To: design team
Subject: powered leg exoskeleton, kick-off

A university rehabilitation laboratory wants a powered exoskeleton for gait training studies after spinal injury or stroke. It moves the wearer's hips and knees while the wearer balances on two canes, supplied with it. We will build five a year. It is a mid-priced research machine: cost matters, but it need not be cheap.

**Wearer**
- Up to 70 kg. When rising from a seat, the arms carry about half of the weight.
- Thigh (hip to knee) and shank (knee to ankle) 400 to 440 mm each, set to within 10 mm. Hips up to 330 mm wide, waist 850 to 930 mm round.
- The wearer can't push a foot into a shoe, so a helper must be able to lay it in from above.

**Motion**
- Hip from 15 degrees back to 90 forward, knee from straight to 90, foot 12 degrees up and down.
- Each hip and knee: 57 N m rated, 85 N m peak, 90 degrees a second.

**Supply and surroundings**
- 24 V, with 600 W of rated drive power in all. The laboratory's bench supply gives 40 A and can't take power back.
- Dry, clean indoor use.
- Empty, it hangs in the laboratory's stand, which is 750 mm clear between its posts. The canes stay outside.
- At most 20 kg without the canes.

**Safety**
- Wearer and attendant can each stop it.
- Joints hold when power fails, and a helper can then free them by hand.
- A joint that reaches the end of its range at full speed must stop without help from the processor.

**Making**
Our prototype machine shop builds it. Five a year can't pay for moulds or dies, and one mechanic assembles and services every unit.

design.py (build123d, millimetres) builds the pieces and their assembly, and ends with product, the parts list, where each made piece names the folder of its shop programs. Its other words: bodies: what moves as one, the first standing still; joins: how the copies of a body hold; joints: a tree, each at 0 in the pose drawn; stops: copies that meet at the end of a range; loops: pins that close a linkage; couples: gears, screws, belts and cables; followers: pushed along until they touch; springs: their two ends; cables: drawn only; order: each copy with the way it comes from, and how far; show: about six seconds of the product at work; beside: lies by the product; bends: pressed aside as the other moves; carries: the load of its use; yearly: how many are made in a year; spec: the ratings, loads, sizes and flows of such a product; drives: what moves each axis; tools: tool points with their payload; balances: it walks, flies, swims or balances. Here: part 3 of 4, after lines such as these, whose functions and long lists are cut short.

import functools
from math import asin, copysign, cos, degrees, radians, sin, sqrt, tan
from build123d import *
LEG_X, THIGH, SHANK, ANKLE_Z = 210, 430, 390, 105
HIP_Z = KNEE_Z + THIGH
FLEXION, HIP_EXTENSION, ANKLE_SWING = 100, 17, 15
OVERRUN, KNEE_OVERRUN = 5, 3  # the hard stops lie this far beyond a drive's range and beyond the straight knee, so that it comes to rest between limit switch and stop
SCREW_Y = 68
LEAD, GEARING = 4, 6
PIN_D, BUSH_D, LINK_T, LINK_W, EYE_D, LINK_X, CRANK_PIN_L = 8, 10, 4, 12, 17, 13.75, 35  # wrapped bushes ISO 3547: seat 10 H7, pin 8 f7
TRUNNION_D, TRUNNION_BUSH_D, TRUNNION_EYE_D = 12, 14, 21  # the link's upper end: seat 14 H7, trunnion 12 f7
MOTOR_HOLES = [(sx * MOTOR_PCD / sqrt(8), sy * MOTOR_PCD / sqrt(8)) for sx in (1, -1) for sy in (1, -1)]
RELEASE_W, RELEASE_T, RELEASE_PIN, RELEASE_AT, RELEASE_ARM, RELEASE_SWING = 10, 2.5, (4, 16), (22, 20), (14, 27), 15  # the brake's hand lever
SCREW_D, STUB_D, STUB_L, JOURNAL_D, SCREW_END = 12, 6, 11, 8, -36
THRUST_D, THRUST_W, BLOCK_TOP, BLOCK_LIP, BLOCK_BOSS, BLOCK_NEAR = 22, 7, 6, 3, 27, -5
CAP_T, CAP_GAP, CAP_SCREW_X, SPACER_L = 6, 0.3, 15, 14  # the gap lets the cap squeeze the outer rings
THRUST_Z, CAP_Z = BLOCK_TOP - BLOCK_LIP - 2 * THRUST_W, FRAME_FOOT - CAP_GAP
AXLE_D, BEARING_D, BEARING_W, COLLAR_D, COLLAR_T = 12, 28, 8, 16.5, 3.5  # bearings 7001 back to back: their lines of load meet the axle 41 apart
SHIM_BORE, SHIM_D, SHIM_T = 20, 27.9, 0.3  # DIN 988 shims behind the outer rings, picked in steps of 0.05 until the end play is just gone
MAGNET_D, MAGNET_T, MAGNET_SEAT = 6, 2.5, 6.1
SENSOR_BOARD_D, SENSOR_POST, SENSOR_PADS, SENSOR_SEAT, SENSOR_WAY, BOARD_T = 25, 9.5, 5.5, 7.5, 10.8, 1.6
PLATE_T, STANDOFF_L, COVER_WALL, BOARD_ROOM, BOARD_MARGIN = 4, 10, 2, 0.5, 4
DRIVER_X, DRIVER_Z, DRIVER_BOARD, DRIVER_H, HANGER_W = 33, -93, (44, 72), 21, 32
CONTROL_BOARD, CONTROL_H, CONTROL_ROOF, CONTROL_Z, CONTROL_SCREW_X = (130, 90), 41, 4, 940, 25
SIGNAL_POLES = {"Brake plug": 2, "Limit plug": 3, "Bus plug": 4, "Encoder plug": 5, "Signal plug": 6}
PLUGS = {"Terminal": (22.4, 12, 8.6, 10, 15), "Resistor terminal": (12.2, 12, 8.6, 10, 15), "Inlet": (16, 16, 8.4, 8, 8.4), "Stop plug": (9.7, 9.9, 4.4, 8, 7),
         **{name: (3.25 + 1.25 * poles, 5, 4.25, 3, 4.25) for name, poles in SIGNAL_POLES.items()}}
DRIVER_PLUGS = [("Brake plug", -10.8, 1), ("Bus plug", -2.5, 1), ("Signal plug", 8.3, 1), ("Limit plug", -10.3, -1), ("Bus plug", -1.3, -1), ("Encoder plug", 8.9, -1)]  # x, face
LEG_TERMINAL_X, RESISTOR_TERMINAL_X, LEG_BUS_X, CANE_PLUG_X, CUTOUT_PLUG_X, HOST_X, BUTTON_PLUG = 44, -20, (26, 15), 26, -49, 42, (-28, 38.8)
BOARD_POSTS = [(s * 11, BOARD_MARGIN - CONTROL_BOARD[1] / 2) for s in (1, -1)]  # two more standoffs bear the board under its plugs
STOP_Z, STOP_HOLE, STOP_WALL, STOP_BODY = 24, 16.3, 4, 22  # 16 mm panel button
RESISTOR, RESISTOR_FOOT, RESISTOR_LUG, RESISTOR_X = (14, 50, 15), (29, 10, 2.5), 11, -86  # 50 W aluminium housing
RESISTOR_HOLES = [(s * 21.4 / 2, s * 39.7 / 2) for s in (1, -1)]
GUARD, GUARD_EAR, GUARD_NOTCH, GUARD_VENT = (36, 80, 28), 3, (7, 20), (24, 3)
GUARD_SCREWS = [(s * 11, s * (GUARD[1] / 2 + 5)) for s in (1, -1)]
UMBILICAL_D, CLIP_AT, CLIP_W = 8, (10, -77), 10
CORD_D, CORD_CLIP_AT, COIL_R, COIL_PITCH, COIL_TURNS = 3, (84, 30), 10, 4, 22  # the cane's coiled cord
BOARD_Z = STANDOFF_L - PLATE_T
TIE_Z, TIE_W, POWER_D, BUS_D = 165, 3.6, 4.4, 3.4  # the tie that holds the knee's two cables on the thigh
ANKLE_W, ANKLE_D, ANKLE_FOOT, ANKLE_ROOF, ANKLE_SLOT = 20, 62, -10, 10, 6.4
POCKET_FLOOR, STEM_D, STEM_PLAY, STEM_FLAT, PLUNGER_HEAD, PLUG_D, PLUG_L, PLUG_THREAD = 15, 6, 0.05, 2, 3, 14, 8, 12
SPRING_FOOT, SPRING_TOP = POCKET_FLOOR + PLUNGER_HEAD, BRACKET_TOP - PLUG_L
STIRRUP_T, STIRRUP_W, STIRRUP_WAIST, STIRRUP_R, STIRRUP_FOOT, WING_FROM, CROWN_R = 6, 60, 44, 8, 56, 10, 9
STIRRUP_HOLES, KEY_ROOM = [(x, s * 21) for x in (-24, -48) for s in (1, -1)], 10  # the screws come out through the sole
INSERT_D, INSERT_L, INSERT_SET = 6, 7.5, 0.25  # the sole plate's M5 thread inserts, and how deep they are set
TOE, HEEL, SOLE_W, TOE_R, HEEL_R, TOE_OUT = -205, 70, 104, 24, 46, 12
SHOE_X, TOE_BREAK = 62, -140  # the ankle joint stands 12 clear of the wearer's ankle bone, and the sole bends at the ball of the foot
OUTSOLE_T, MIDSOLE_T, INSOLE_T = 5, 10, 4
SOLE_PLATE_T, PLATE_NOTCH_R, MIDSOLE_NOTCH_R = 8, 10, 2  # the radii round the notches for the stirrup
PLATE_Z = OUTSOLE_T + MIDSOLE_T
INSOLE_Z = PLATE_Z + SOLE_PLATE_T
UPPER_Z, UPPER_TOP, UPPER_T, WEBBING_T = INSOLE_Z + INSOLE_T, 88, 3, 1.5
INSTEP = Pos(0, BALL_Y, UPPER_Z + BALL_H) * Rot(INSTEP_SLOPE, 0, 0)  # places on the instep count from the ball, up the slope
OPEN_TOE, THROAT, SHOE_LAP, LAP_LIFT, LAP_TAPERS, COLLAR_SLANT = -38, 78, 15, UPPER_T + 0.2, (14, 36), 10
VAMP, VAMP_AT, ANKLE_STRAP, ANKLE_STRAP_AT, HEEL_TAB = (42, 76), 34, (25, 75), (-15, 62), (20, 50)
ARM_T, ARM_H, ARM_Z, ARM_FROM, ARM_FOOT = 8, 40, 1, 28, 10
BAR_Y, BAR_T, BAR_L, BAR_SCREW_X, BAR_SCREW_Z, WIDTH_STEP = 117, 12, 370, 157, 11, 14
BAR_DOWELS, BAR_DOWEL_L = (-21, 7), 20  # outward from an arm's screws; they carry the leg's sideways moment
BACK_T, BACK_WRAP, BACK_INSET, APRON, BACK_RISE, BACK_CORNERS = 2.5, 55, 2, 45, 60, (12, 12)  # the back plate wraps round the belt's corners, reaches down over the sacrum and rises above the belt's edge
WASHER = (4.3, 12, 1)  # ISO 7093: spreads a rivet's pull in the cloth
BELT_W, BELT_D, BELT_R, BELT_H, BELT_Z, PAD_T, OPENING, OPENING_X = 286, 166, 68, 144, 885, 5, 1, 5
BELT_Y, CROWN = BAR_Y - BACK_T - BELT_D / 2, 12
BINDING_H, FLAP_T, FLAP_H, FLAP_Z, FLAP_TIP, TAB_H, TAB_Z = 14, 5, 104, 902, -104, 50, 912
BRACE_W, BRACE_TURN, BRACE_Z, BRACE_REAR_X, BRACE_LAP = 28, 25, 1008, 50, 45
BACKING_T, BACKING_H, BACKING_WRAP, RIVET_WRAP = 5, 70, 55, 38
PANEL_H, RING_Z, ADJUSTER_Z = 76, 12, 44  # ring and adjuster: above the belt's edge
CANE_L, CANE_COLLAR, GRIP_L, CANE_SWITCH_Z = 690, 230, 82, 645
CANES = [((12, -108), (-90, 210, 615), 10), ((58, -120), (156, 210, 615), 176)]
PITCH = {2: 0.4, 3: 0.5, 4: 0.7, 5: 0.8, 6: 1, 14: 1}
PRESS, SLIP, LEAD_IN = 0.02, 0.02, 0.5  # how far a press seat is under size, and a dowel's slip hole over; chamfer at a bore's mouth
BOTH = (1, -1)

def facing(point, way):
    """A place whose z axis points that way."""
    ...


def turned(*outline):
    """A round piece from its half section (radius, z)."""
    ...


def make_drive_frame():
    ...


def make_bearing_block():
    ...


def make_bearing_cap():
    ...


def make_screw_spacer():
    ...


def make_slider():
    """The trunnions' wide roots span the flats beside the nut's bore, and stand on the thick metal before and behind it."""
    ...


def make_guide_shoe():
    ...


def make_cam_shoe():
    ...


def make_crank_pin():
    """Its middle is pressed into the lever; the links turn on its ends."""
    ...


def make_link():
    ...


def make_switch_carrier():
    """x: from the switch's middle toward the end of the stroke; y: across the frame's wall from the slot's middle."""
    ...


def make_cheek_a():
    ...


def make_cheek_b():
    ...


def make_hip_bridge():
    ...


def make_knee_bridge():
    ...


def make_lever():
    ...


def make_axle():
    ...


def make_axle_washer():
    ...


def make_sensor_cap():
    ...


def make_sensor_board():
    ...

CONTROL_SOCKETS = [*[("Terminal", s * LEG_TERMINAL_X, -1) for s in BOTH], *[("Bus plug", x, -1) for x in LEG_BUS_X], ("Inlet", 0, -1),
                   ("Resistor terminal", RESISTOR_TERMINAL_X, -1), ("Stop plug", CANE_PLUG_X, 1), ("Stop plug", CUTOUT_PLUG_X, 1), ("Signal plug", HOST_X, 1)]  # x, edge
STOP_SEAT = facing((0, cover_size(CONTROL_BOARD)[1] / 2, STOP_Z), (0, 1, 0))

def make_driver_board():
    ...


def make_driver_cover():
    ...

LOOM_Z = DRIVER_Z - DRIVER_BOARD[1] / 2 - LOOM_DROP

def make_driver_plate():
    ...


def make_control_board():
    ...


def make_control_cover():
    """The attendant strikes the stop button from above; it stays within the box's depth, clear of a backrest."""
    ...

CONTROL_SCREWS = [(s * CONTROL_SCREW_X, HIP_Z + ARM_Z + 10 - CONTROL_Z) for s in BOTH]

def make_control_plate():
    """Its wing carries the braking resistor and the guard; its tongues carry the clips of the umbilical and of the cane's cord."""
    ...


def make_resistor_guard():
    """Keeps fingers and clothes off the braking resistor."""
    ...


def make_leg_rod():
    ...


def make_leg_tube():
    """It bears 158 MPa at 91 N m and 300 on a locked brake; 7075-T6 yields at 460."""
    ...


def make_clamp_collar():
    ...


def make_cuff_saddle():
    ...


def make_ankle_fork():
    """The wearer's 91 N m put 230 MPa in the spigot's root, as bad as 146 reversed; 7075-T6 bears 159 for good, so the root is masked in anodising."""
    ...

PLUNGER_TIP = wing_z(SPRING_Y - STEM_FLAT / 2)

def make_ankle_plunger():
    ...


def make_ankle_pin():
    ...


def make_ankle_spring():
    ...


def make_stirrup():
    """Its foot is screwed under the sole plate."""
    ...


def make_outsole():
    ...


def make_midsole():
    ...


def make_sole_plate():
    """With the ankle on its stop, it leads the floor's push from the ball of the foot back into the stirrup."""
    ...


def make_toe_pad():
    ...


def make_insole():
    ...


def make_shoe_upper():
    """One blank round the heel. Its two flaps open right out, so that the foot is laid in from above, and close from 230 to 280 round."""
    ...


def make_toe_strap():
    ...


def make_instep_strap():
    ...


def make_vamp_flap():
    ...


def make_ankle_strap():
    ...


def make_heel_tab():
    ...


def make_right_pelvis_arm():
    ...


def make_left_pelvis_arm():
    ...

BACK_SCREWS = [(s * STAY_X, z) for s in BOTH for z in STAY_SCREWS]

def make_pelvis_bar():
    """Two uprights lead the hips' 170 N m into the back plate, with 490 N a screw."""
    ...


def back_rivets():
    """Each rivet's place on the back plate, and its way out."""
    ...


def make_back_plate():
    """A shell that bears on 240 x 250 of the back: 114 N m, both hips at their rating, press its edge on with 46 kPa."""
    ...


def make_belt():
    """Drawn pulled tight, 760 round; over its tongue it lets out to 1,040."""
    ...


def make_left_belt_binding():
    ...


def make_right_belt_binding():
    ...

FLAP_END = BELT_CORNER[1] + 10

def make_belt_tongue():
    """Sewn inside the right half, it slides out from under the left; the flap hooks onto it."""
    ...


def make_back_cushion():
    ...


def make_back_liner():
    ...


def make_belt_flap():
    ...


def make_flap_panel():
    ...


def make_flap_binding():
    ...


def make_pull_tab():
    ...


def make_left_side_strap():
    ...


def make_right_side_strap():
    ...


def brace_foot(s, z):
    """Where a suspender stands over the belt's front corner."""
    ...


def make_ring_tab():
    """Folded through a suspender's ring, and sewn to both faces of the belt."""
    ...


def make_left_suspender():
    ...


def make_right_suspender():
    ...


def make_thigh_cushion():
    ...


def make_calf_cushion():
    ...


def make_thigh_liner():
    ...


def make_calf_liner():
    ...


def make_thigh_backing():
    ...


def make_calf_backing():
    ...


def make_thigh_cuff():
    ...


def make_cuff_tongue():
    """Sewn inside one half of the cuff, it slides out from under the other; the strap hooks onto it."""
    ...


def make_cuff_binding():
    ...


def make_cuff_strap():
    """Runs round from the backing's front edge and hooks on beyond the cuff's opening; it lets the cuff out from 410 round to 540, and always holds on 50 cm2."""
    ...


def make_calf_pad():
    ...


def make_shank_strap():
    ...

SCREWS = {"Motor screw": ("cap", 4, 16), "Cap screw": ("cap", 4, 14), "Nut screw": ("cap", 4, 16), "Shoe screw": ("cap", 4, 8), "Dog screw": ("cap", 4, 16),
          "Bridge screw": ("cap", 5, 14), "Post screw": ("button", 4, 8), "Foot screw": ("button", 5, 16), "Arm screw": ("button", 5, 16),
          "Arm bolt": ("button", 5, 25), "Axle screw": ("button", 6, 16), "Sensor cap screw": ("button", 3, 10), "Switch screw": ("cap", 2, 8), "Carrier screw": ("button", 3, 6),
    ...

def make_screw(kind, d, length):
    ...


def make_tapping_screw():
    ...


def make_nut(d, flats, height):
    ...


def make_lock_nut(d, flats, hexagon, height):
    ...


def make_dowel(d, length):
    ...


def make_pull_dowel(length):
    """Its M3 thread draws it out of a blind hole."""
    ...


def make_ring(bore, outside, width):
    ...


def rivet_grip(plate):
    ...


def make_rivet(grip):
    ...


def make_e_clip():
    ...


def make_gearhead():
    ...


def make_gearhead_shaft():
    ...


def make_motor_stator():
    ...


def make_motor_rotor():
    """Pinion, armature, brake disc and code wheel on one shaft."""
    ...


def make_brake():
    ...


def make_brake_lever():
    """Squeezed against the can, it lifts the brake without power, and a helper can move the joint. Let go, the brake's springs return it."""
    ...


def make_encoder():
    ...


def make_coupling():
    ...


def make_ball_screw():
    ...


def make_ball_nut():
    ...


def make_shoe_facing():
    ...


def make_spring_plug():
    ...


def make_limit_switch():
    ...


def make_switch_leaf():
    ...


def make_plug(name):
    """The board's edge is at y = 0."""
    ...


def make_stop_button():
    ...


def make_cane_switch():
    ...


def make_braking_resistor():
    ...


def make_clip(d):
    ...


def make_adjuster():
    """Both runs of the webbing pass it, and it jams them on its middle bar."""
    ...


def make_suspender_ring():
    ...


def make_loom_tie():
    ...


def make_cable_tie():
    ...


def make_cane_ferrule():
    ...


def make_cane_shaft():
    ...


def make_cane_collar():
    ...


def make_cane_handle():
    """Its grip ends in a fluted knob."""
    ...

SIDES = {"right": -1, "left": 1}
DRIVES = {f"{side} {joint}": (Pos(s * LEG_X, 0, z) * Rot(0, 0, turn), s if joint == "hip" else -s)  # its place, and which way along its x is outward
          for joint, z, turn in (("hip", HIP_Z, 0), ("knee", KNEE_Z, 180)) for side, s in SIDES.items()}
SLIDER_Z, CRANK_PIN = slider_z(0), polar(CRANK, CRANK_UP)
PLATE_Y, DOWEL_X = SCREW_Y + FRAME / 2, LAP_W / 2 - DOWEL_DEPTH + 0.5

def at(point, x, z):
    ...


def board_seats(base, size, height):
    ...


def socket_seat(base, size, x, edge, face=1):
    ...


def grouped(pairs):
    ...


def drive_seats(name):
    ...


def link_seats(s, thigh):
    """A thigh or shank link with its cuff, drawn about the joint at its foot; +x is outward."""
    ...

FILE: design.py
def foot_seats(s):
    ankle = Pos(s * LEG_X, 0, ANKLE_Z) * Rot(0, 0, 90 - 90 * s)
    shoe = Pos(s * LEG_X, 0) * Rot(0, 0, s * TOE_OUT) * Pos(-s * SHOE_X, 0)
    layer = lambda z, t: [shoe * Pos(0, 0, z + t * (s < 0)) * Rot(0, 90 - 90 * s, 0)]
    return {"Stirrup": [ankle], "Ankle bush": [ankle * facing((-STIRRUP_T / 2, 0, 0), (1, 0, 0))],
            "Sole screw": [ankle * facing((x, y, PLATE_Z - STIRRUP_T - ANKLE_Z), (0, 0, -1)) for x, y in STIRRUP_HOLES],
            "Thread insert": [ankle * Pos(x, y, PLATE_Z + INSERT_SET - ANKLE_Z) for x, y in STIRRUP_HOLES],
            "Outsole": layer(0, OUTSOLE_T), "Midsole": layer(OUTSOLE_T, MIDSOLE_T), "Sole plate": layer(PLATE_Z, SOLE_PLATE_T), "Toe pad": layer(PLATE_Z, SOLE_PLATE_T),
            "Insole": layer(INSOLE_Z, INSOLE_T), "Shoe upper": [shoe], "Toe strap": [shoe * INSTEP], "Instep strap": [shoe * INSTEP],
            "Vamp flap": [shoe * INSTEP * Pos(0, VAMP_AT, LAP_LIFT + UPPER_T + WEBBING_T)],
            "Ankle strap": [shoe * Pos(-s * (SOLE_W + WEBBING_T) / 2, *ANKLE_STRAP_AT) * Rot(0, 0, 90 * s)], "Heel tab": [shoe * Pos(0, HEEL + WEBBING_T / 2, UPPER_TOP - HEEL_TAB[0] / 2)]}


CONTROL = at((0, BAR_Y + BAR_T + PLATE_T, CONTROL_Z), (-1, 0, 0), (0, 1, 0))

def trunk_seats():
    belt, bar_z, rearward = Pos(0, BELT_Y, BELT_Z), HIP_Z + ARM_Z, ((-1, 0, 0), (0, 1, 0))
    standoffs, cover_screws = board_seats(CONTROL, CONTROL_BOARD, CONTROL_H)
    sockets = [(plug, socket_seat(CONTROL, CONTROL_BOARD, x, edge)) for plug, x, edge in CONTROL_SOCKETS]
    sockets.append(("Stop plug", CONTROL * Pos(*BUTTON_PLUG, BOARD_Z + BOARD_T) * Rot(0, 0, -90)))
    stop, clip, resistor = CONTROL * STOP_SEAT, CONTROL * Pos(*CLIP_AT, BOARD_Z), CONTROL * Pos(RESISTOR_X, 0)
    rivets = [belt * facing(point, out) for point, out in back_rivets()]
    bindings = [belt * Pos(0, 0, z) for z in (BINDING_H / 2, BELT_H - BINDING_H / 2)]
    return {
        "Pelvis bar": [at((0, BAR_Y, bar_z), *rearward)],
        "Bar screw": [facing((s * BAR_SCREW_X, BAR_Y - ARM_FOOT, bar_z + k * BAR_SCREW_Z), (0, -1, 0)) for s in SIDES.values() for k in BOTH],
        **{piece: [belt] for piece in ("Back plate", "Back cushion", "Back liner")}, "Back screw": [facing((x, BAR_Y - BACK_T, bar_z + z), (0, -1, 0)) for x, z in BACK_SCREWS],
        "Belt rivet": rivets, "Rivet washer": [rivet * Pos(0, 0, -rivet_grip(BACK_T)) for rivet in rivets],
        "Belt": [belt], "Right belt binding": bindings, "Left belt binding": bindings,
        **{piece: [Pos(0, BELT_Y, FLAP_Z + FLAP_H / 2)] for piece in ("Belt flap", "Flap panel", "Belt tongue")},
        "Flap binding": [at((FLAP_TIP + FLAP_H / 2, BELT_Y - BELT_D / 2 - FLAP_T, FLAP_Z + FLAP_H / 2), (1, 0, 0), (0, -1, 0))],
        "Pull tab": [Pos(0, BELT_Y, TAB_Z)],
        "Right side strap": [Pos(-BELT_W / 2, BELT_Y + FLAP_END + 1, BELT_Z + 50)], "Left side strap": [Pos(BELT_W / 2, BELT_Y + FLAP_END + 1, BELT_Z + 50)],
        "Right suspender": [Pos(0, 0, BRACE_Z)], "Left suspender": [Pos(0, 0, BRACE_Z)],
        **{piece: [Location(brace_foot(s, BELT_Z + BELT_H + z)) for s in SIDES.values()] for piece, z in (("Adjuster", ADJUSTER_Z), ("Suspender ring", RING_Z))},
        "Ring tab": [Location(brace_foot(s, BRACE_Z)) for s in SIDES.values()],
        "Control plate": [CONTROL * Pos(0, 0, -PLATE_T)], "Control screw": [CONTROL * Pos(x, y) for x, y in CONTROL_SCREWS],
        "Standoff": standoffs + [CONTROL * Pos(x, y, -PLATE_T) for x, y in BOARD_POSTS + [CLIP_AT]], "Control board": [CONTROL * Pos(0, 0, BOARD_Z)], "Control cover": [CONTROL], "Control cover screw": cover_screws,
        **grouped(sockets), "Stop button": [stop], "Stop button nut": [stop * Pos(0, 0, -STOP_WALL - 4)], "Umbilical clip": [clip], "Clip screw": [clip * Pos(0, 0, 2)],
        "Braking resistor": [resistor], "Resistor screw": [resistor * Pos(x, y, RESISTOR_FOOT[2]) for x, y in RESISTOR_HOLES],
        "Resistor guard": [resistor], "Guard screw": [resistor * Pos(x, y, GUARD_EAR) for x, y in GUARD_SCREWS],
        "Cord clip": [CONTROL * Pos(*CORD_CLIP_AT)], "Cord screw": [CONTROL * Pos(*CORD_CLIP_AT, 2)],
    }


def cane_seats(s, tip, toward, turn):
    place = Location(Plane((*tip, 17), x_dir=Vector(0, 1, 0).cross(Vector(toward) - (*tip, 17)), z_dir=Vector(toward) - (*tip, 17)))
    return {"Cane ferrule": [place], "Cane shaft": [place], "Cane collar": [place], "Cane handle": [place * Rot(0, 0, turn)], "Cane switch": [place * Pos(0, 0, CANE_SWITCH_Z)] * (s < 0)}


SEATS = {**{name: drive_seats(name) for name in DRIVES},
         **{f"{side} {link}": link_seats(s, link == "thigh") for link in ("thigh", "shank") for side, s in SIDES.items()},
         **{f"{side} foot": foot_seats(s) for side, s in SIDES.items()},
         "trunk": trunk_seats(), **{f"{side} cane": cane_seats(s, *cane) for (side, s), cane in zip(SIDES.items(), CANES)}}


def copies(name, piece):
    return [seat * piece for seats in SEATS.values() for seat in seats.get(name, [])]


def of(unit, *names):
    """The names of the copies of these pieces in one unit."""
    earlier = list(SEATS.values())[:list(SEATS).index(unit)]
    return [f"{name}-{sum(len(seats.get(name, [])) for seats in earlier) + k + 1}" for name in names for k in range(len(SEATS[unit].get(name, [])))]


def one(unit, name):
    return of(unit, name)[0]


if __name__ == "__main__":
    assembly = Compound(children=[
        *copies("Drive frame", make_drive_frame()),  # Drive frame
        *copies("Bearing block", make_bearing_block()),  # Bearing block
        *copies("Bearing cap", make_bearing_cap()),  # Bearing cap
        *copies("Screw spacer", make_screw_spacer()),  # Screw spacer
        *copies("Slider", make_slider()),  # Slider
        *copies("Guide shoe", make_guide_shoe()),  # Guide shoe
        *copies("Link", make_link()),  # Link
        *copies("Switch carrier", make_switch_carrier()),  # Switch carrier
        *copies("Cheek A", make_cheek_a()),  # Cheek A
        *copies("Cheek B", make_cheek_b()),  # Cheek B
        *copies("Hip bridge", make_hip_bridge()),  # Hip bridge
        *copies("Knee bridge", make_knee_bridge()),  # Knee bridge
        *copies("Lever", make_lever()),  # Lever
        *copies("Axle", make_axle()),  # Axle
        *copies("Axle washer", make_axle_washer()),  # Axle washer
        *copies("Sensor cap", make_sensor_cap()),  # Sensor cap
        *copies("Sensor board", make_sensor_board()),  # Sensor board
        *copies("Driver plate", make_driver_plate()),  # Driver plate
        *copies("Driver board", make_driver_board()),  # Driver board
        *copies("Driver cover", make_driver_cover()),  # Driver cover
        *copies("Control plate", make_control_plate()),  # Control plate
        *copies("Control board", make_control_board()),  # Control board
        *copies("Control cover", make_control_cover()),  # Control cover
        *copies("Resistor guard", make_resistor_guard()),  # Resistor guard
        *copies("Leg rod", make_leg_rod()),  # Leg rod
        *copies("Leg tube", make_leg_tube()),  # Leg tube
        *copies("Clamp collar", make_clamp_collar()),  # Clamp collar
        *copies("Cuff saddle", make_cuff_saddle()),  # Cuff saddle
        *copies("Ankle fork", make_ankle_fork()),  # Ankle fork
        *copies("Ankle pin", make_ankle_pin()),  # Ankle pin
        *copies("Ankle spring", make_ankle_spring()),  # Ankle spring
        *copies("Stirrup", make_stirrup()),  # Stirrup
        *copies("Outsole", make_outsole()),  # Outsole
        *copies("Midsole", make_midsole()),  # Midsole
        *copies("Sole plate", make_sole_plate()),  # Sole plate
        *copies("Insole", make_insole()),  # Insole
        *copies("Shoe upper", make_shoe_upper()),  # Shoe upper
        *copies("Toe strap", make_toe_strap()),  # Toe strap
        *copies("Instep strap", make_instep_strap()),  # Instep strap
        *copies("Right pelvis arm", make_right_pelvis_arm()),  # Right pelvis arm
        *copies("Left pelvis arm", make_left_pelvis_arm()),  # Left pelvis arm
        *copies("Pelvis bar", make_pelvis_bar()),  # Pelvis bar
        *copies("Back plate", make_back_plate()),  # Back plate
        *copies("Belt", make_belt()),  # Belt
        *copies("Right belt binding", make_right_belt_binding()),  # Right belt binding
        *copies("Left belt binding", make_left_belt_binding()),  # Left belt binding
        *copies("Belt flap", make_belt_flap()),  # Belt flap
        *copies("Flap binding", make_flap_binding()),  # Flap binding
        *copies("Pull tab", make_pull_tab()),  # Pull tab
        *copies("Right side strap", make_right_side_strap()),  # Right side strap
        *copies("Left side strap", make_left_side_strap()),  # Left side strap
        *copies("Right suspender", make_right_suspender()),  # Right suspender
        *copies("Left suspender", make_left_suspender()),  # Left suspender
        *copies("Ring tab", make_ring_tab()),  # Ring tab
        *copies("Thigh backing", make_thigh_backing()),  # Thigh backing
        *copies("Calf backing", make_calf_backing()),  # Calf backing
        *copies("Thigh cuff", make_thigh_cuff()),  # Thigh cuff
        *copies("Cuff binding", make_cuff_binding()),  # Cuff binding
        *copies("Cuff strap", make_cuff_strap()),  # Cuff strap
        *copies("Calf pad", make_calf_pad()),  # Calf pad
        *copies("Shank strap", make_shank_strap()),  # Shank strap
        *copies("Cam shoe", make_cam_shoe()),  # Cam shoe
        *copies("Crank pin", make_crank_pin()),  # Crank pin
        *copies("Ankle plunger", make_ankle_plunger()),  # Ankle plunger
        *copies("Toe pad", make_toe_pad()),  # Toe pad
        *copies("Vamp flap", make_vamp_flap()),  # Vamp flap
        *copies("Ankle strap", make_ankle_strap()),  # Ankle strap
        *copies("Heel tab", make_heel_tab()),  # Heel tab
        *copies("Belt tongue", make_belt_tongue()),  # Belt tongue
        *copies("Flap panel", make_flap_panel()),  # Flap panel
        *copies("Back cushion", make_back_cushion()),  # Back cushion
        *copies("Back liner", make_back_liner()),  # Back liner
        *copies("Cuff tongue", make_cuff_tongue()),  # Cuff tongue
        *copies("Thigh cushion", make_thigh_cushion()),  # Thigh cushion
        *copies("Thigh liner", make_thigh_liner()),  # Thigh liner
        *copies("Calf cushion", make_calf_cushion()),  # Calf cushion
        *copies("Calf liner", make_calf_liner()),  # Calf liner
        *copies("Gearhead", make_gearhead()),  # Gearhead
        *copies("Gearhead shaft", make_gearhead_shaft()),  # Gearhead shaft
        *copies("Motor stator", make_motor_stator()),  # Motor stator
        *copies("Motor rotor", make_motor_rotor()),  # Motor rotor
        *copies("Brake", make_brake()),  # Brake
        *copies("Brake lever", make_brake_lever()),  # Brake lever
        *copies("Encoder", make_encoder()),  # Encoder
        *copies("Coupling", make_coupling()),  # Coupling
        *copies("Ball screw", make_ball_screw()),  # Ball screw
        *copies("Ball nut", make_ball_nut()),  # Ball nut
        *copies("Limit switch", make_limit_switch()),  # Limit switch
        *copies("Switch leaf", make_switch_leaf()),  # Switch leaf
        *copies("Terminal", make_plug("Terminal")),  # Terminal
        *copies("Resistor terminal", make_plug("Resistor terminal")),  # Resistor terminal
        *copies("Inlet", make_plug("Inlet")),  # Inlet
        *copies("Stop plug", make_plug("Stop plug")),  # Stop plug
        *copies("Signal plug", make_plug("Signal plug")),  # Signal plug
        *copies("Encoder plug", make_plug("Encoder plug")),  # Encoder plug
        *copies("Bus plug", make_plug("Bus plug")),  # Bus plug
        *copies("Limit plug", make_plug("Limit plug")),  # Limit plug
        *copies("Brake plug", make_plug("Brake plug")),  # Brake plug
        *copies("Stop button", make_stop_button()),  # Stop button
        *copies("Adjuster", make_adjuster()),  # Adjuster
        *copies("Cane ferrule", make_cane_ferrule()),  # Cane ferrule
        *copies("Cane shaft", make_cane_shaft()),  # Cane shaft
        *copies("Cane collar", make_cane_collar()),  # Cane collar
        *copies("Cane handle", make_cane_handle()),  # Cane handle
        *copies("Cable tie", make_cable_tie()),  # Cable tie
        *copies("Loom tie", make_loom_tie()),  # Loom tie
        *copies("Umbilical clip", make_clip(UMBILICAL_D)),  # Umbilical clip
        *copies("Cord clip", make_clip(CORD_D)),  # Cord clip
        *copies("Braking resistor", make_braking_resistor()),  # Braking resistor
        *copies("Cane switch", make_cane_switch()),  # Cane switch
        *copies("Suspender ring", make_suspender_ring()),  # Suspender ring
        *copies("Shoe facing", make_shoe_facing()),  # Shoe facing
        *copies("Spring plug", make_spring_plug()),  # Spring plug
        *copies("Belt rivet", make_rivet(rivet_grip(BACK_T))),  # Belt rivet
        *copies("Cuff rivet", make_rivet(rivet_grip(BACKING_T))),  # Cuff rivet
        *copies("Rivet washer", make_ring(*WASHER)),  # Rivet washer
        *copies("Stop button nut", make_nut(16, 19, 4)),  # Stop button nut
        *copies("Thrust inner ring", make_ring(JOURNAL_D, 12.5, THRUST_W)),  # Thrust inner ring
        *copies("Thrust outer ring", make_ring(12.6, THRUST_D, THRUST_W)),  # Thrust outer ring
        *copies("Joint inner ring", make_ring(AXLE_D, 17.1, BEARING_W)),  # Joint inner ring
        *copies("Joint outer ring", make_ring(17.2, BEARING_D, BEARING_W)),  # Joint outer ring
        *copies("Joint shim", make_ring(SHIM_BORE, SHIM_D, SHIM_T)),  # Joint shim
        *copies("Bush", make_ring(PIN_D + 0.02, BUSH_D + PRESS, LINK_T)),  # Bush
        *copies("Trunnion bush", make_ring(TRUNNION_D + 0.02, TRUNNION_BUSH_D + PRESS, LINK_T)),  # Trunnion bush
        *copies("Ankle bush", make_ring(PIN_D + 0.02, BUSH_D + PRESS, STIRRUP_T)),  # Ankle bush
        *copies("Thread insert", make_ring(5, INSERT_D + PRESS, INSERT_L)),  # Thread insert
        *copies("Bridge dowel", make_dowel(6, 32)),  # Bridge dowel
        *copies("Bar dowel", make_dowel(6, BAR_DOWEL_L)),  # Bar dowel
        *copies("Foot dowel", make_pull_dowel(14)),  # Foot dowel
        *copies("Arm dowel", make_pull_dowel(20)),  # Arm dowel
        *copies("Magnet", turned((0, 0), (MAGNET_D / 2, 0), (MAGNET_D / 2, MAGNET_T), (0, MAGNET_T))),  # Magnet
        *copies("Standoff", make_ring(3, 4.2, STANDOFF_L)),  # Standoff
        *copies("Ankle clip", make_e_clip()),  # Ankle clip
        *copies("Lock nut", make_lock_nut(JOURNAL_D, 13, 6.8, 9.2)),  # Lock nut
        *copies("Sensor board screw", make_tapping_screw()),  # Sensor board screw
        *copies("Motor screw", make_screw(*SCREWS["Motor screw"])),  # Motor screw
        *copies("Cap screw", make_screw(*SCREWS["Cap screw"])),  # Cap screw
        *copies("Nut screw", make_screw(*SCREWS["Nut screw"])),  # Nut screw
        *copies("Shoe screw", make_screw(*SCREWS["Shoe screw"])),  # Shoe screw
        *copies("Dog screw", make_screw(*SCREWS["Dog screw"])),  # Dog screw
        *copies("Bridge screw", make_screw(*SCREWS["Bridge screw"])),  # Bridge screw
        *copies("Post screw", make_screw(*SCREWS["Post screw"])),  # Post screw
        *copies("Foot screw", make_screw(*SCREWS["Foot screw"])),  # Foot screw
        *copies("Arm screw", make_screw(*SCREWS["Arm screw"])),  # Arm screw
        *copies("Arm bolt", make_screw(*SCREWS["Arm bolt"])),  # Arm bolt
        *copies("Axle screw", make_screw(*SCREWS["Axle screw"])),  # Axle screw
        *copies("Sensor cap screw", make_screw(*SCREWS["Sensor cap screw"])),  # Sensor cap screw
        *copies("Switch screw", make_screw(*SCREWS["Switch screw"])),  # Switch screw
        *copies("Carrier screw", make_screw(*SCREWS["Carrier screw"])),  # Carrier screw
        *copies("Hanger screw", make_screw(*SCREWS["Hanger screw"])),  # Hanger screw
        *copies("Driver cover screw", make_screw(*SCREWS["Driver cover screw"])),  # Driver cover screw
        *copies("Control cover screw", make_screw(*SCREWS["Control cover screw"])),  # Control cover screw
        *copies("Control screw", make_screw(*SCREWS["Control screw"])),  # Control screw
        *copies("Back screw", make_screw(*SCREWS["Back screw"])),  # Back screw
        *copies("Bar screw", make_screw(*SCREWS["Bar screw"])),  # Bar screw
        *copies("Socket screw", make_screw(*SCREWS["Socket screw"])),  # Socket screw
        *copies("Spigot screw", make_screw(*SCREWS["Spigot screw"])),  # Spigot screw
        *copies("Cuff screw", make_screw(*SCREWS["Cuff screw"])),  # Cuff screw
        *copies("Clamp screw", make_screw(*SCREWS["Clamp screw"])),  # Clamp screw
        *copies("Resistor screw", make_screw(*SCREWS["Resistor screw"])),  # Resistor screw
        *copies("Clip screw", make_screw(*SCREWS["Clip screw"])),  # Clip screw
        *copies("Guard screw", make_screw(*SCREWS["Guard screw"])),  # Guard screw
        *copies("Cord screw", make_screw(*SCREWS["Cord screw"])),  # Cord screw
        *copies("Sole screw", make_screw(*SCREWS["Sole screw"])),  # Sole screw
    ])


# ---------------------------------------------------------------- product

AL, HARD_AL, SHEET_AL, STAINLESS = "aluminium 6061-T6", "aluminium 7075-T6", "aluminium 5052-H32", "stainless steel 303"
BLACK_CLOTH, WEBBING, BINDING = "#1b1b1e fabric", "#29292d fabric", "#343438 fabric"
MADE = [
    (AL, "aluminium", ["Drive frame", "Bearing cap", "Driver plate", "Control plate", "Clamp collar", "Cuff saddle", "Right pelvis arm", "Left pelvis arm", "Pelvis bar"]),
    (HARD_AL, "aluminium", ["Bearing block", "Slider", "Link", "Cheek A", "Cheek B", "Hip bridge", "Knee bridge", "Lever", "Leg rod", "Leg tube", "Ankle fork", "Guide shoe", "Cam shoe", "Sole plate"]),
    (SHEET_AL, "black paint", ["Thigh backing", "Calf backing"]), (HARD_AL, "black paint", ["Back plate"]),
    (STAINLESS, "stainless steel", ["Screw spacer", "Axle", "Axle washer", "Ankle pin", "Crank pin", "Ankle plunger"]), ("stainless steel 304", "stainless steel", ["Switch carrier"]),
    ("structural steel S355", "black paint", ["Stirrup"]),
    ("spring steel", "steel", ["Ankle spring"]),
    ("PA12", "#e4e4df plastic", ["Sensor cap", "Driver cover", "Control cover", "Resistor guard"]), ("FR4", "green plastic", ["Sensor board", "Driver board", "Control board"]),
    ("rubber", "black rubber", ["Outsole"]), ("foam", "#232326 foam", ["Midsole", "Toe pad", "Back cushion", "Thigh cushion", "Calf cushion"]), ("fabric", "#46464b fabric", ["Insole"]),
    ("fabric", BLACK_CLOTH, ["Shoe upper", "Belt", "Belt flap", "Thigh cuff", "Calf pad", "Shank strap", "Belt tongue", "Cuff tongue", "Back liner", "Thigh liner", "Calf liner", "Flap panel", "Ankle strap", "Heel tab"]),
    ("fabric", WEBBING, ["Toe strap", "Instep strap", "Pull tab", "Right side strap", "Left side strap", "Right suspender", "Left suspender", "Right belt binding", "Left belt binding"]),
    ("fabric", BINDING, ["Flap binding", "Cuff binding", "Cuff strap", "Vamp flap", "Ring tab"]),
]
GEARMOTOR = "DC motor 24 V 150 W with planetary gearbox 6:1, spring brake 24 V 0.4 N m with hand release lever, and encoder 500 counts"
BALL_SCREW = "ball screw 12 x 4 with flanged nut SFU1204-4, body 24, 40 long, ends machined"
THRUST = "sealed angular contact ball bearing 708, 8 x 22 x 7, 30 degrees, matched for light preload"
JOINT_BEARING = "sealed angular contact ball bearing 7001, 12 x 28 x 8, 25 degrees, matched for light preload"
SWITCH, STOP, CANE = "microswitch with curled leaf lever, normally closed, 30 V 1 A", "emergency stop button 16 mm, latching, normally closed, 24 V 3 A", "adjustable aluminium walking cane"
STANDARDS = {"cap": "ISO4762", "button": "ISO7380"}


def thread(male, d, pitch, x, y, z0, z1):
    return {"male": male, "d": d, "pitch": pitch, "from": [x, y, z0], "to": [x, y, z1]}


def unit(name, material, finish, grams, **more):
    return {"bought": name, "material": material, "finish": finish, "grams": grams, **more}


pieces = {name: {"folder": name.lower().replace(" ", "_"), "material": material, "finish": finish} for material, finish, names in MADE for name in names}
pieces |= {name: {"bought": f"{STANDARDS[kind]} M{d}x{length}", "finish": "stainless steel"} for name, (kind, d, length) in SCREWS.items()}
pieces |= {name: {"bought": size} for name, size in {
    "Bridge dowel": "ISO2338 6x32", "Bar dowel": f"ISO2338 6x{BAR_DOWEL_L}", "Standoff": "STANDOFF M3x10", "Ankle clip": "DIN6799 6", "Lock nut": "ISO10511 M8x1",
    "Sensor board screw": "TAPPING 2.2x6.5", "Belt rivet": f"RIVET 4x{rivet_grip(BACK_T)}", "Cuff rivet": f"RIVET 4x{rivet_grip(BACKING_T)}"}.items()}
pieces |= {
    "Gearhead": unit(GEARMOTOR, "steel", "#18181a paint", 190, threads=[thread(False, 4, 0.7, x, y, 0, 10) for x, y in MOTOR_HOLES]),
    "Gearhead shaft": unit(GEARMOTOR, "steel", "steel", 70), "Motor stator": unit(GEARMOTOR, "steel", "#18181a paint", 390), "Motor rotor": unit(GEARMOTOR, "steel", "copper", 130),
    "Brake": unit(GEARMOTOR, "aluminium", "aluminium", 260), "Brake lever": unit(GEARMOTOR, "steel", "steel", 9), "Encoder": unit(GEARMOTOR, "plastic", "#3a3a40 plastic", 20),
    "Coupling": unit("clamp coupling 18 x 24, bores 8 and 6, 3 N m", "aluminium", "aluminium", 15),
    "Ball screw": unit(BALL_SCREW, "steel", "steel", 120, threads=[thread(True, JOURNAL_D, 1, 0, 0, SCREW_END, THRUST_Z - SPACER_L + 2)]), "Ball nut": unit(BALL_SCREW, "steel", "steel", 148),
    "Thrust inner ring": unit(THRUST, "steel", "steel", 4), "Thrust outer ring": unit(THRUST, "steel", "steel", 8),
    "Joint inner ring": unit(JOINT_BEARING, "steel", "steel", 7), "Joint outer ring": unit(JOINT_BEARING, "steel", "steel", 14),
    "Joint shim": unit("shim ring DIN 988, 20 x 28 x 0.3, thickness picked at assembly", "steel", "steel", 0.7),
    "Ankle bush": unit("steel-backed PTFE plain bush 8 x 10 x 6", "steel", "bronze", 1.2), "Shoe facing": unit("steel-backed PTFE bearing strip 1 mm, cut to 20 x 4.5", "steel", "bronze", 0.6),
    "Spring plug": unit("socket set screw M14 x 1, 8 long, flat point", "steel", "steel", 8, threads=[thread(True, PLUG_D, PITCH[PLUG_D], 0, 0, 0, -PLUG_L)]),
    "Bush": unit("steel-backed PTFE plain bush 8 x 10 x 4", "steel", "bronze", 1), "Magnet": unit("neodymium magnet 6 x 2.5, magnetised across its diameter", "neodymium", "nickel", 0.5),
    "Trunnion bush": unit("steel-backed PTFE plain bush 12 x 14 x 4, cut from a stock length", "steel", "bronze", 1.3),
    "Foot dowel": unit("hardened pull dowel DIN 7979, 5 x 14", "steel", "steel", 1.8), "Arm dowel": unit("hardened pull dowel DIN 7979, 5 x 20", "steel", "steel", 2.7),
    "Rivet washer": unit("large washer ISO 7093, 4.3 x 12 x 1", "stainless steel", "stainless steel", 0.8),
    "Thread insert": unit("stainless steel wire thread insert M5, 7.5 long", "stainless steel", "stainless steel", 0.5, threads=[thread(False, 5, PITCH[5], 0, 0, 0, INSERT_L)]),
    "Cable tie": unit("cable tie 3.6 x 150", "nylon", "black plastic", 0.6, flexible=True), "Loom tie": unit("cable tie 3.6 x 100", "nylon", "black plastic", 0.4, flexible=True),
    "Umbilical clip": unit("P-clip for 8 mm cable", "nylon", "black plastic", 1), "Cord clip": unit("P-clip for 3 mm cable", "nylon", "black plastic", 0.6),
    "Braking resistor": unit("aluminium-housed braking resistor 2.2 ohm 50 W with thermal cut-out 70 C, normally closed, 24 V 3 A", "aluminium", "brass", 33),
    "Cane switch": unit("clamp-on thumb stop switch for 22 mm tube, latching, normally closed, 24 V 3 A, with cable gland and 1.9 m coiled cord", "plastic", "black plastic", 25),
    "Limit switch": unit(SWITCH, "plastic", "black plastic", 0.6), "Switch leaf": unit(SWITCH, "stainless steel", "stainless steel", 0.1, flexible=True),
    "Terminal": unit("pluggable terminal block 5.08 mm, 4 poles, 12 A", "plastic", "#f08a1e plastic", 9),
    "Resistor terminal": unit("pluggable terminal block 5.08 mm, 2 poles, 12 A", "plastic", "#f08a1e plastic", 5),
    "Inlet": unit("XT60 power socket, 24 V DC in, 60 A", "plastic", "yellow plastic", 5), "Stop plug": unit("Molex Micro-Fit 3.0 latching connector, 2 poles, 5 A", "plastic", "black plastic", 1),
    **{name: unit(f"JST GH latching connector, {poles} poles, 1 A", "plastic", "white plastic", 0.3) for name, poles in SIGNAL_POLES.items()},
    "Stop button": unit(STOP, "plastic", "red plastic", 18, threads=[thread(True, 16, 1, 0, 0, 0, -9)]), "Stop button nut": unit(STOP, "plastic", "black plastic", 1, threads=[thread(False, 16, 1, 0, 0, 0, 4)]),
    "Adjuster": unit("webbing adjuster buckle 30 mm", "acetal", "#303034 plastic", 3), "Suspender ring": unit("webbing loop 30 mm", "acetal", "#303034 plastic", 2),
    "Cane shaft": unit(CANE, "aluminium", "#141416 paint", 170), "Cane ferrule": unit(CANE, "rubber", "#26262a rubber", 30),
    "Cane collar": unit(CANE, "brass", "brass", 15), "Cane handle": unit(CANE, "plastic", "#8b9096 plastic", 75),
}

# The motor's 0.177 N m, geared 6:1 onto the 4 mm lead at 81% efficiency, push with 1,350 N; 8.7 A give 2,000 N, and the brake holds 3,700 N.
# One rating stands for the range from 20 to 100 degrees; with the leg straight the crank gives 45 and 67 N m, with the hip 17 degrees back 27 and 40
RATED_TORQUE, PEAK_TORQUE = 57, 85
bodies, joints, joins, loops, couples, stops, drives, springs, bends, followers = {"pelvis": []}, [], [], [], [], [], [], [], [], []


def world(name, point):
    return list((DRIVES[name][0] * Pos(point)).position)


def way(name, direction):
    return list(Vector(world(name, direction)) - Vector(world(name, (0, 0, 0))))


def between(name):
    """The bodies above and below a driven joint."""
    side, joint = name.split()
    return ("pelvis", f"{side} thigh") if joint == "hip" else (f"{side} thigh", f"{side} shank")


def hinge(name, on, moves, point, axis, **more):
    return {"name": name, "type": "hinge", "on": on, "moves": moves, "at": point, "axis": axis, **more}


def join(how, firsts, seconds):
    """Pairs copies one to one, or each with a single one."""
    count = max(len(firsts), len(seconds))
    joins.extend([firsts[k * len(firsts) // count], seconds[k * len(seconds) // count], how] for k in range(count))


for side in SIDES:
    bodies |= {f"{side} {link}": of(f"{side} {link}", *[piece for piece in SEATS[f"{side} {link}"] if piece != "Ankle plunger"]) for link in ("thigh", "shank", "foot")}

for name in DRIVES:
    upper, lower = between(name)
    back, overrun = (HIP_EXTENSION, OVERRUN) if "hip" in name else (0, KNEE_OVERRUN)
    bridge_copy, lever = of(name, "Hip bridge", "Knee bridge")[0], one(name, "Lever")
    axle, screw_axis = way(name, (-1, 0, 0)), world(name, (0, SCREW_Y, SLIDER_Z))
    moving = {f"{name} screw": of(name, "Ball screw", "Coupling", "Gearhead shaft", "Thrust inner ring", "Screw spacer", "Lock nut"),
              f"{name} release": of(name, "Brake lever"), f"{name} rotor": of(name, "Motor rotor"),
              f"{name} slider": of(name, "Slider", "Ball nut", "Nut screw", "Guide shoe", "Cam shoe", "Shoe facing", "Shoe screw", "Dog screw"),
              **{f"{name} link {k + 1}": [link] + of(name, "Trunnion bush", "Bush")[k::2] for k, link in enumerate(of(name, "Link"))}}
    turning = of(name, "Lever", "Crank pin", "Axle", "Axle washer", "Axle screw", "Magnet", "Joint inner ring")
    bodies[upper] += [copy for copy in of(name, *SEATS[name]) if copy not in turning + sum(moving.values(), [])]
    bodies[lower] += turning
    bodies |= moving
    joints += [hinge(name, upper, lower, world(name, (0, 0, 0)), axle, range=[-back, FLEXION]),
               {"name": f"{name} slide", "type": "slide", "on": upper, "moves": f"{name} slider", "at": screw_axis, "axis": [0, 0, 1]},
               hinge(f"{name} screw", upper, f"{name} screw", screw_axis, [0, 0, 1]), hinge(f"{name} rotor", upper, f"{name} rotor", screw_axis, [0, 0, 1])]
    pivot = Plane(SEATS[name]["Brake lever"][0])
    joints.append(hinge(f"{name} release", upper, f"{name} release", list(pivot.origin), list(pivot.x_dir), range=[0, RELEASE_SWING], holds_by=of(name, "Brake", "Brake lever")))
    for k, s in enumerate(BOTH):
        link, x = f"{name} link {k + 1}", s * (LINK_X + LINK_T / 2)
        joints.append(hinge(link, f"{name} slider", link, world(name, (x, SCREW_Y, SLIDER_Z)), axle))
        loops.append({"between": [link, lower], "at": world(name, (x, *CRANK_PIN)), "axis": axle})
    couples += [{"follows": f"{name} screw", "drive": f"{name} slide", "ratio": -360 / LEAD, "between": of(name, "Ball screw", "Ball nut"), "unit": True},
                {"follows": f"{name} rotor", "drive": f"{name} screw", "ratio": GEARING, "between": of(name, "Motor rotor", "Gearhead shaft"), "unit": True}]
    stops += [{"joint": name, "at": end, "between": [lever, bridge_copy]} for end in (-back - overrun, FLEXION + OVERRUN)]
    drives.append({"joint": name, "by": of(name, "Motor stator", "Motor rotor"), "rated": RATED_TORQUE, "peak": PEAK_TORQUE, "speed": 90, "brake": True})
    bends += [[leaf, one(name, "Cam shoe")] for leaf in of(name, "Switch leaf")]
    join("clamp", of(name, "Coupling"), of(name, "Gearhead shaft", "Ball screw"))
    join("press", of(name, "Bush"), of(name, "Link"))
    join("press", of(name, "Trunnion bush"), of(name, "Link"))
    join("press", of(name, "Crank pin"), [lever])
    join("press", of(name, "Bridge dowel"), [bridge_copy])
    join("press", of(name, "Foot dowel", "Arm dowel"), of(name, "Bearing block"))
    join("press", of(name, "Joint outer ring"), of(name, "Cheek A", "Cheek B"))
    join("press", of(name, "Bar dowel"), of(name, "Right pelvis arm", "Left pelvis arm"))
    join("glue", of(name, "Magnet"), of(name, "Axle"))
    join("glue", of(name, "Shoe facing"), of(name, "Guide shoe", "Cam shoe"))
    join("tie", of(name, "Loom tie"), of(name, "Driver plate"))
    join("press", of(name, "Standoff"), of(name, "Driver plate"))  # self-clinching
    join("solder", of(name, *PLUGS), of(name, "Driver board"))  # the sockets alone: their plugs pull out

# Flap, pull tab, liners and straps are sewn at one end, and the other holds by hook and loop, whose tape is not drawn
for side, s in SIDES.items():
    thigh, shank, foot = (f"{side} {link}" for link in ("thigh", "shank", "foot"))
    joints.append(hinge(f"{side} ankle", shank, foot, [s * LEG_X, 0, ANKLE_Z], [-1, 0, 0], range=[-ANKLE_SWING, ANKLE_SWING], after={f"{side} hip": 30}, holds_by="load"))
    stops += [{"joint": f"{side} ankle", "at": k * ANKLE_SWING, "between": [one(foot, "Stirrup"), one(shank, "Ankle fork")]} for k in BOTH]
    for k, (plunger, spring, seat) in enumerate(zip(of(shank, "Ankle plunger"), of(shank, "Ankle spring"), SEATS[shank]["Ankle spring"]), 1):
        name, point = f"{side} plunger {k}", seat.position
        bodies[name] = [plunger]
        joints.append({"name": name, "type": "slide", "on": shank, "moves": name, "at": list(point), "axis": [0, 0, 1], "range": [0, round(ANKLE_ROOF - PLUNGER_TIP, 2)]})
        followers.append({"joint": name, "between": [plunger, one(foot, "Stirrup")], "toward": -1})
        springs.append({"copy": spring, "from": [shank, list(point + (0, 0, SPRING_TOP - SPRING_FOOT))], "to": [name, list(point)]})
    for link in (thigh, shank):
        join("clamp", of(link, "Clamp collar"), of(link, "Leg tube"))
        join("sew", of(link, "Thigh cushion", "Calf cushion"), of(link, "Thigh cuff", "Calf pad"))
        join("sew", of(link, "Thigh liner", "Calf liner"), of(link, "Thigh cushion", "Calf cushion"))
    join("sew", of(thigh, "Cuff binding", "Cuff strap", "Cuff tongue"), of(thigh, "Thigh cuff"))
    join("sew", of(shank, "Shank strap"), of(shank, "Calf pad"))
    join("tie", of(thigh, "Cable tie"), of(thigh, "Leg tube"))
    join("press", of(foot, "Ankle bush"), of(foot, "Stirrup"))
    join("press", of(foot, "Thread insert"), of(foot, "Sole plate"))  # wound in, they hold by their own spring
    join("glue", of(foot, "Outsole", "Sole plate", "Toe pad"), of(foot, "Midsole"))
    join("glue", of(foot, "Sole plate", "Toe pad"), of(foot, "Insole"))
    # The upper is Strobel-stitched to the cloth insole first, and this sock is cemented onto the sole
    join("sew", of(foot, "Insole", "Toe strap", "Instep strap", "Ankle strap", "Heel tab"), of(foot, "Shoe upper"))
    join("sew", of(foot, "Vamp flap"), of(foot, "Instep strap"))

join("press", of("trunk", "Standoff"), of("trunk", "Control plate"))
join("solder", of("trunk", *PLUGS), of("trunk", "Control board"))
join("sew", of("trunk", "Right belt binding", "Left belt binding", "Belt flap", "Belt tongue", "Back cushion", "Pull tab", "Right side strap", "Left side strap", "Right suspender", "Left suspender", "Ring tab"), of("trunk", "Belt"))
join("clamp", of("trunk", "Adjuster"), of("trunk", "Right suspender", "Left suspender"))
join("sew", of("trunk", "Suspender ring"), of("trunk", "Ring tab"))
join("sew", of("trunk", "Ring tab"), of("trunk", "Right belt binding", "Left belt binding")[1::2])
join("sew", of("trunk", "Flap binding", "Flap panel"), of("trunk", "Belt flap"))
join("sew", of("trunk", "Back liner"), of("trunk", "Back cushion"))
join("clamp", of("right cane", "Cane switch"), of("right cane", "Cane shaft"))


# ---------------------------------------------------------------- order of assembly

UPWARD, BELOW, FRONT, REAR = [0, 0, 1], [0, 0, -1], [0, -1, 0], [0, 1, 0]


def put(what, source=None, travel=40):
    return {"put": what, "from": list(source), "travel": travel} if source else {"put": what}


def aside(group, steps, source=None, travel=40):
    """Builds a group on the bench, then fits it."""
    return [{"group": group, "steps": steps}, put([f"@{group}"], source, travel)]


def from_side(unit_name, s, *names):
    """Those copies of a drive that lie on its +x (s = 1) or -x side."""
    back = DRIVES[unit_name][0].inverse()
    return [copy for name in names for copy, seat in zip(of(unit_name, name), SEATS[unit_name].get(name, [])) if (back * seat).position.X * s > 0]


def board_steps(unit_name, kind, up):
    sockets = [(copy, Plane(seat).z_dir) for name in PLUGS for copy, seat in zip(of(unit_name, name), SEATS[unit_name].get(name, []))]
    return aside(f"{unit_name} board", [put(of(unit_name, f"{kind} board")), *[put([copy], [round(v) for v in face]) for copy, face in sockets]], up)


def drive_steps(name):
    here, out = functools.partial(of, name), DRIVES[name][1]
    across = {s: way(name, (s, 0, 0)) for s in BOTH}
    far, near = way(name, (0, 1, 0)), way(name, (0, -1, 0))
    thrust = [put(here("Bearing block")), *[put(list(pair), BELOW) for pair in zip(here("Thrust inner ring"), here("Thrust outer ring"))],
              put(here("Bearing cap"), BELOW), put(here("Cap screw"), BELOW)]
    spindle = [put(here("Ball screw", "Ball nut")), put(here("Slider"), BELOW, 160), put(here("Nut screw"), UPWARD, 70)]
    for k, s in enumerate(BOTH):  # bushes and crank pin are pressed on the bench, and the links slide on
        spindle += aside(f"{name} link {k + 1}", [put(here("Link")[k:k + 1]), put(here("Trunnion bush", "Bush")[k::2], across[1])], across[s])
        if s > 0:
            spindle += aside(f"{name} lever", [put(here("Lever")), put(here("Crank pin"), across[1])], across[-1])
    spindle += [*aside(f"{name} thrust block", thrust, BELOW, 50), put(here("Screw spacer"), BELOW), put(here("Lock nut"), BELOW)]
    steps = [put(here("Drive frame")), put(here("Gearhead", "Gearhead shaft", "Motor stator", "Motor rotor", "Brake", "Brake lever", "Encoder"), UPWARD),
             put(here("Motor screw"), BELOW, 220), put(here("Coupling"), BELOW, 200), *aside(f"{name} spindle", spindle, BELOW, 190)]
    for s, shoe, screw in ((-out, "Guide shoe", "Shoe screw"), (out, "Cam shoe", "Dog screw")):
        facings = [put([copy], source) for copy, source in zip(from_side(name, s, "Shoe facing"), (far, near))]
        steps += [*aside(f"{name} shoe {s}", [put(here(shoe)), *facings], across[s]), put(here(screw), across[s])]
    for s in (-out, out):
        cheek_steps = [put(here("Cheek A" if s > 0 else "Cheek B")), put(from_side(name, s, "Joint shim"), across[s]), put(from_side(name, s, "Joint inner ring", "Joint outer ring"), across[s])]
        steps += aside(f"{name} cheek {s}", cheek_steps, across[s])
        if s != out:
            steps += aside(f"{name} bridge", [put(here("Hip bridge", "Knee bridge")), put(here("Bridge dowel"), across[1])], across[out], 70)
        steps.append(put(from_side(name, s, "Bridge screw", "Post screw"), across[s]))
        if s != out and "hip" in name:
            steps += aside(f"{name} arm", [put(here("Right pelvis arm", "Left pelvis arm")), put(here("Bar dowel"), far)], across[s])
        steps.append(put(from_side(name, s, "Foot dowel", "Arm dowel", "Foot screw", "Arm screw", "Arm bolt"), across[s]))
    steps += aside(f"{name} axle", [put(here("Axle")), put(here("Magnet"), across[out])], across[out], 60)
    steps += [put(here("Axle washer"), across[-out]), put(here("Axle screw"), across[-out])]
    steps += [put(here("Switch carrier"), across[out]), put(here("Carrier screw"), across[out]),
              *[put(list(pair), across[out]) for pair in zip(here("Limit switch"), here("Switch leaf"))], put(here("Switch screw"), across[out])]
    steps += aside(f"{name} sensor", [put(here("Sensor cap")), put(here("Sensor board"), across[-out]), put(here("Sensor board screw"), across[-out])], across[out])
    driver = [put(here("Driver plate")), put(here("Standoff"), far), *board_steps(name, "Driver", near), put(here("Driver cover"), near), put(here("Driver cover screw"), near)]
    return steps + [put(here("Sensor cap screw"), across[out]), *aside(f"{name} driver", driver, far), put(here("Hanger screw"), far), put(here("Loom tie")) | {"in_place": "tied"}]


def link_steps(link, s):
    here, inward = functools.partial(of, link), [-s, 0, 0]
    tube = [put(here("Leg tube")), *[put([copy], source) for copy, source in zip(here("Clamp collar", "Clamp screw"), (UPWARD, BELOW, FRONT, REAR))]]
    return [put(here("Leg rod"), BELOW, 100), put(here("Socket screw"), inward), *aside(f"{link} tube", tube, BELOW, 180), put(here("Cuff saddle"), inward),
            put(here("Thigh backing", "Calf backing"), inward), put(here("Cuff screw"), inward)]


def pad_steps(link, s):
    here = functools.partial(of, link)
    if "thigh" in link:
        sewn = [put(here("Thigh cuff")), put(here("Cuff strap"), UPWARD, 100), put(here("Cuff binding")[:1], UPWARD), put(here("Cuff binding")[1:], BELOW), put(here("Cuff tongue"), UPWARD, 160)]
    else:
        sewn = [put(here("Calf pad")), *[put([copy], [0, k, 0]) for copy, k in zip(here("Shank strap"), (-1, 1))]]
    rivets = [put([copy], -Plane(seat).z_dir, 20) for *pair, seat in zip(here("Rivet washer"), here("Cuff rivet"), SEATS[link]["Cuff rivet"]) for copy in pair]
    return aside(f"{link} pad", sewn, [-s, 0, 0], 60) + rivets + [put(here(f"Thigh {layer}", f"Calf {layer}"), [-s, 0, 0], 30) for layer in ("cushion", "liner")]


def leg_steps(side, s):
    thigh, shank, foot = (f"{side} {link}" for link in ("thigh", "shank", "foot"))
    sock = [put(of(foot, "Shoe upper")), put(of(foot, "Toe strap", "Instep strap"), UPWARD, 70), put(of(foot, "Vamp flap"), UPWARD),
            put(of(foot, "Ankle strap"), [-s, 0, 0]), put(of(foot, "Heel tab"), REAR), put(of(foot, "Insole"), BELOW)]
    shoe = [put(of(foot, "Sole plate")), put(of(foot, "Thread insert"), BELOW), *aside(f"{side} stirrup", [put(of(foot, "Stirrup")), put(of(foot, "Ankle bush"), [s, 0, 0])], [s, 0, 0], 70),
            put(of(foot, "Sole screw"), BELOW), put(of(foot, "Midsole"), BELOW), put(of(foot, "Toe pad"), UPWARD), put(of(foot, "Outsole"), BELOW), *aside(f"{side} upper", sock, UPWARD, 110)]
    fork = [put(of(shank, "Ankle fork")), *[put(of(shank, piece), UPWARD, 110) for piece in ("Ankle plunger", "Ankle spring", "Spring plug")]]
    return [*aside(f"{side} hip", drive_steps(f"{side} hip")), *link_steps(thigh, s),
            *aside(f"{side} knee", drive_steps(f"{side} knee"), BELOW, 400), put(of(thigh, "Spigot screw"), [s, 0, 0]), *link_steps(shank, s),
            *aside(f"{side} fork", fork, BELOW, 60), put(of(shank, "Spigot screw"), [s, 0, 0]),
            *aside(f"{side} shoe", shoe, BELOW), put(of(shank, "Ankle pin"), [-s, 0, 0]), put(of(shank, "Ankle clip"), list(-Plane(SEATS[shank]["Ankle clip"][0]).x_dir)),
            *pad_steps(thigh, s), *pad_steps(shank, s), put(of(thigh, "Cable tie")) | {"in_place": "tied"}]


CANE_PARTS = ["Cane ferrule", "Cane shaft", "Cane collar", "Cane handle"]
up_cane = list(Plane(SEATS["right cane"]["Cane shaft"][0]).z_dir)
wired_cane = [put(of("right cane", *CANE_PARTS[:3])), *[put(of("right cane", piece), up_cane) for piece in ("Cane switch", "Cane handle")]]  # the switch slides on while the handle is off
trunk = functools.partial(of, "trunk")
harness = [put(trunk("Belt")), *[put(trunk("Right belt binding", "Left belt binding")[k::2], source) for k, source in enumerate((BELOW, UPWARD))],
           *aside("flap", [put(trunk("Belt flap")), put(trunk("Flap binding"), FRONT), put(trunk("Flap panel"), FRONT, 100)], FRONT, 100),
           put(trunk("Pull tab"), [-1, 0, 0], 60), put(trunk("Belt tongue"), UPWARD, 140)]
harness += [put(trunk(f"{side.title()} side strap"), BELOW, 60) for side in SIDES]
lining = [put([copy], Plane(seat).z_dir * s, 20) for *pair, seat in zip(trunk("Rivet washer"), trunk("Belt rivet"), SEATS["trunk"]["Belt rivet"]) for copy, s in zip(pair, (-1, 1))]
for k, side in enumerate(SIDES):
    tab, ring, adjuster = (trunk(piece)[k:k + 1] for piece in ("Ring tab", "Suspender ring", "Adjuster"))
    strap = one("trunk", f"{side.title()} suspender")
    threaded = [put([strap]), *[put(fitting) | {"along": strap} for fitting in (adjuster, ring)], put(tab) | {"in_place": "threaded"}]
    lining += aside(f"{side} suspender", threaded, UPWARD, 70)
lining += [put(trunk("Back cushion"), FRONT), put(trunk("Back liner"), FRONT)]
order = [put(trunk("Pelvis bar")), *[step for side, s in SIDES.items() for step in aside(f"{side} leg", leg_steps(side, s), FRONT, 250)],
         put(trunk("Bar screw"), FRONT), put(trunk("Back plate"), FRONT), put(trunk("Back screw"), FRONT),
         *aside("harness", harness, UPWARD, 520), *lining,
         *aside("control plate", [put(trunk("Control plate")), put(trunk("Standoff"), FRONT)], REAR), put(trunk("Control screw"), REAR), *board_steps("trunk", "Control", REAR),
         *aside("control cover", [put(trunk("Control cover")), put(trunk("Stop button"), UPWARD), put(trunk("Stop button nut"), BELOW, 25)], REAR, 60),
         put(trunk("Control cover screw"), REAR, 60), put(trunk("Braking resistor", "Umbilical clip", "Cord clip"), REAR), put(trunk("Resistor screw", "Clip screw", "Cord screw"), REAR),
         put(trunk("Resistor guard"), REAR), put(trunk("Guard screw"), REAR),
         *aside("right cane", wired_cane, REAR, 400), put(of("left cane", *CANE_PARTS), REAR, 400)]

# ---------------------------------------------------------------- wiring
# 24 V 40 A: a bench supply, by umbilical to the XT60 inlet and held by the P-clip; the four drives take 37 A at their peak.
# 24 V motor rails, one a leg: a 20 A fuse and a 30 A relay; then a 10 A fuse and a twin 1.5 mm2 lead to each driver, 9 A peak.
#   A MOSFET precharges them through 10 ohm in 0.1 s. The processor drives it through a capacitor, so it cannot stay on for over 0.6 s.
# Braking: above 27 V a chopper switches the 2.2 ohm resistor across the left rail, behind its relay and a 7.5 A fuse; it takes 330 W, and four joints return 290 for half a second.
# 24 V logic: 3 A fuse and a MOSFET against a reversed supply, which meets nothing else but open relays; feeds the control board's converter and the stop loop.
# Stop loop: the resistor's thermal cut-out, the button on the box and the wearer's thumb switch on the right cane, all normally closed, in series, then a MOSFET that the processor arms.
#   It feeds the relays' coils and, by the bus cable, each driver's brake and limit switches. Opened or disarmed, it drops the relays, which cuts motors and chopper;
#   and, should one stick, the brakes still fall in and the motors are shorted.
# 5 V 1 A: a converter on each board; on a driver it feeds the lower gate drivers and the motor's encoder.
# 3.3 V 0.2 A: a regulator on each board, for processor, CAN transceiver and joint sensor. The bus cable (CAN pair, ground, stop loop) runs control board - hip - knee.
# Motor: a synchronous H bridge with a two-way shunt in the motor's lead; red and blue 1.5 mm2 leads from the orange terminal.
# Brake: low-side switch on its driver, 0.5 A fuse; yellow pair, 0.3 A, to the brake plug. Its hand lever frees the joint without power.
# Limit switches: normally closed, in series; thin pairs to the limit plug. When one opens, logic gates bar both upper switches, short the motor and drop the brake,
#   whatever the processor does: from 90 degrees a second, with the wearer's leg, the slider rests within 0.9 mm. The joint is eased off the switch with the hand lever.
# Motor encoder: white cable to the encoder plug. Joint sensor: pale blue (four data cores) and green (supply pair) to the signal plug.


def cable(d, finish, first, last, *stations):
    """stations: (body, point). It leaves along first, arrives along last, and runs smoothly between."""
    points = [Vector(p) for _, p in stations]
    ways = [Vector(first), *[((b - a).normalized() + (c - b).normalized()).normalized() for a, b, c in zip(points, points[1:], points[2:])], Vector(last)]
    return {"d": d, "finish": finish, "through": [[body, [round(v, 1) for v in p], [round(v, 2) for v in w]] for (body, _), p, w in zip(stations, points, ways)]}


LOOM_X, LOOM_SPREAD = 58, {"right hip": 1, "left hip": 0.25, "right knee": 1, "left knee": 0.4}


def outboard(name, *points):
    """Stations on a drive; their x is counted outward."""
    spread = lambda x: min(x, LOOM_X + (x - LOOM_X) * LOOM_SPREAD[name])
    return [(between(name)[0], world(name, (DRIVES[name][1] * spread(x), y, z))) for x, y, z in points]


POLE_Y, POLE_Z = PLATE_Y - BOARD_Z - BOARD_T - 5, DRIVER_Z + DRIVER_BOARD[1] / 2 + PLUGS["Terminal"][3]
PLUG_Y, PLUG_Z = PLATE_Y - BOARD_Z - BOARD_T, DRIVER_Z - DRIVER_BOARD[1] / 2 - PLUGS["Signal plug"][3]
# The leads side by side under the loom's tie: diameter, which of the driver's plugs, and the place on it
LOOM = {"brake": (2, 0, 0), "limit 1": (1.6, 3, -1), "limit 2": (1.6, 3, 1), "bus in": (BUS_D, 1, 0), "bus out": (BUS_D, 4, 0), "sensor 1": (1.8, 2, -1), "sensor 2": (1.8, 2, 1), "encoder": (4, 5, 0)}


def into_terminal(name, pole):
    return outboard(name, (DRIVER_X + DRIVES[name][1] * pole, POLE_Y, POLE_Z))


def through_tie(name, lead):
    """Up through the loom's tie into a plug."""
    (d, plug, offset), widths = LOOM[lead], [row[0] for row in LOOM.values()]
    (_, x, face), out = DRIVER_PLUGS[plug], DRIVES[name][1]
    tied = out * DRIVER_X + sum(widths[:list(LOOM).index(lead)]) + (d - sum(widths)) / 2
    points = [(tied, PLATE_Y - d / 2, LOOM_Z - 8), (tied, PLATE_Y - d / 2, LOOM_Z), (out * DRIVER_X + x + offset, PLUG_Y + BOARD_T * (face < 0) - face * PLUGS["Bus plug"][2] / 2, PLUG_Z)]
    return [(between(name)[0], world(name, point)) for point in points]


def into_plug(name, lead, reach, sag):
    """A loop that comes down reach outside the driver and turns up into its tie."""
    low = LOOM_Z - 8 - sag
    return outboard(name, (DRIVER_X + reach, PLUG_Y, low + reach / 2), (DRIVER_X + reach / 2, PLUG_Y + 3, low)) + through_tie(name, lead)


def on_box(*points):
    return [("pelvis", (CONTROL * Pos(point)).position) for point in points]


cables = []
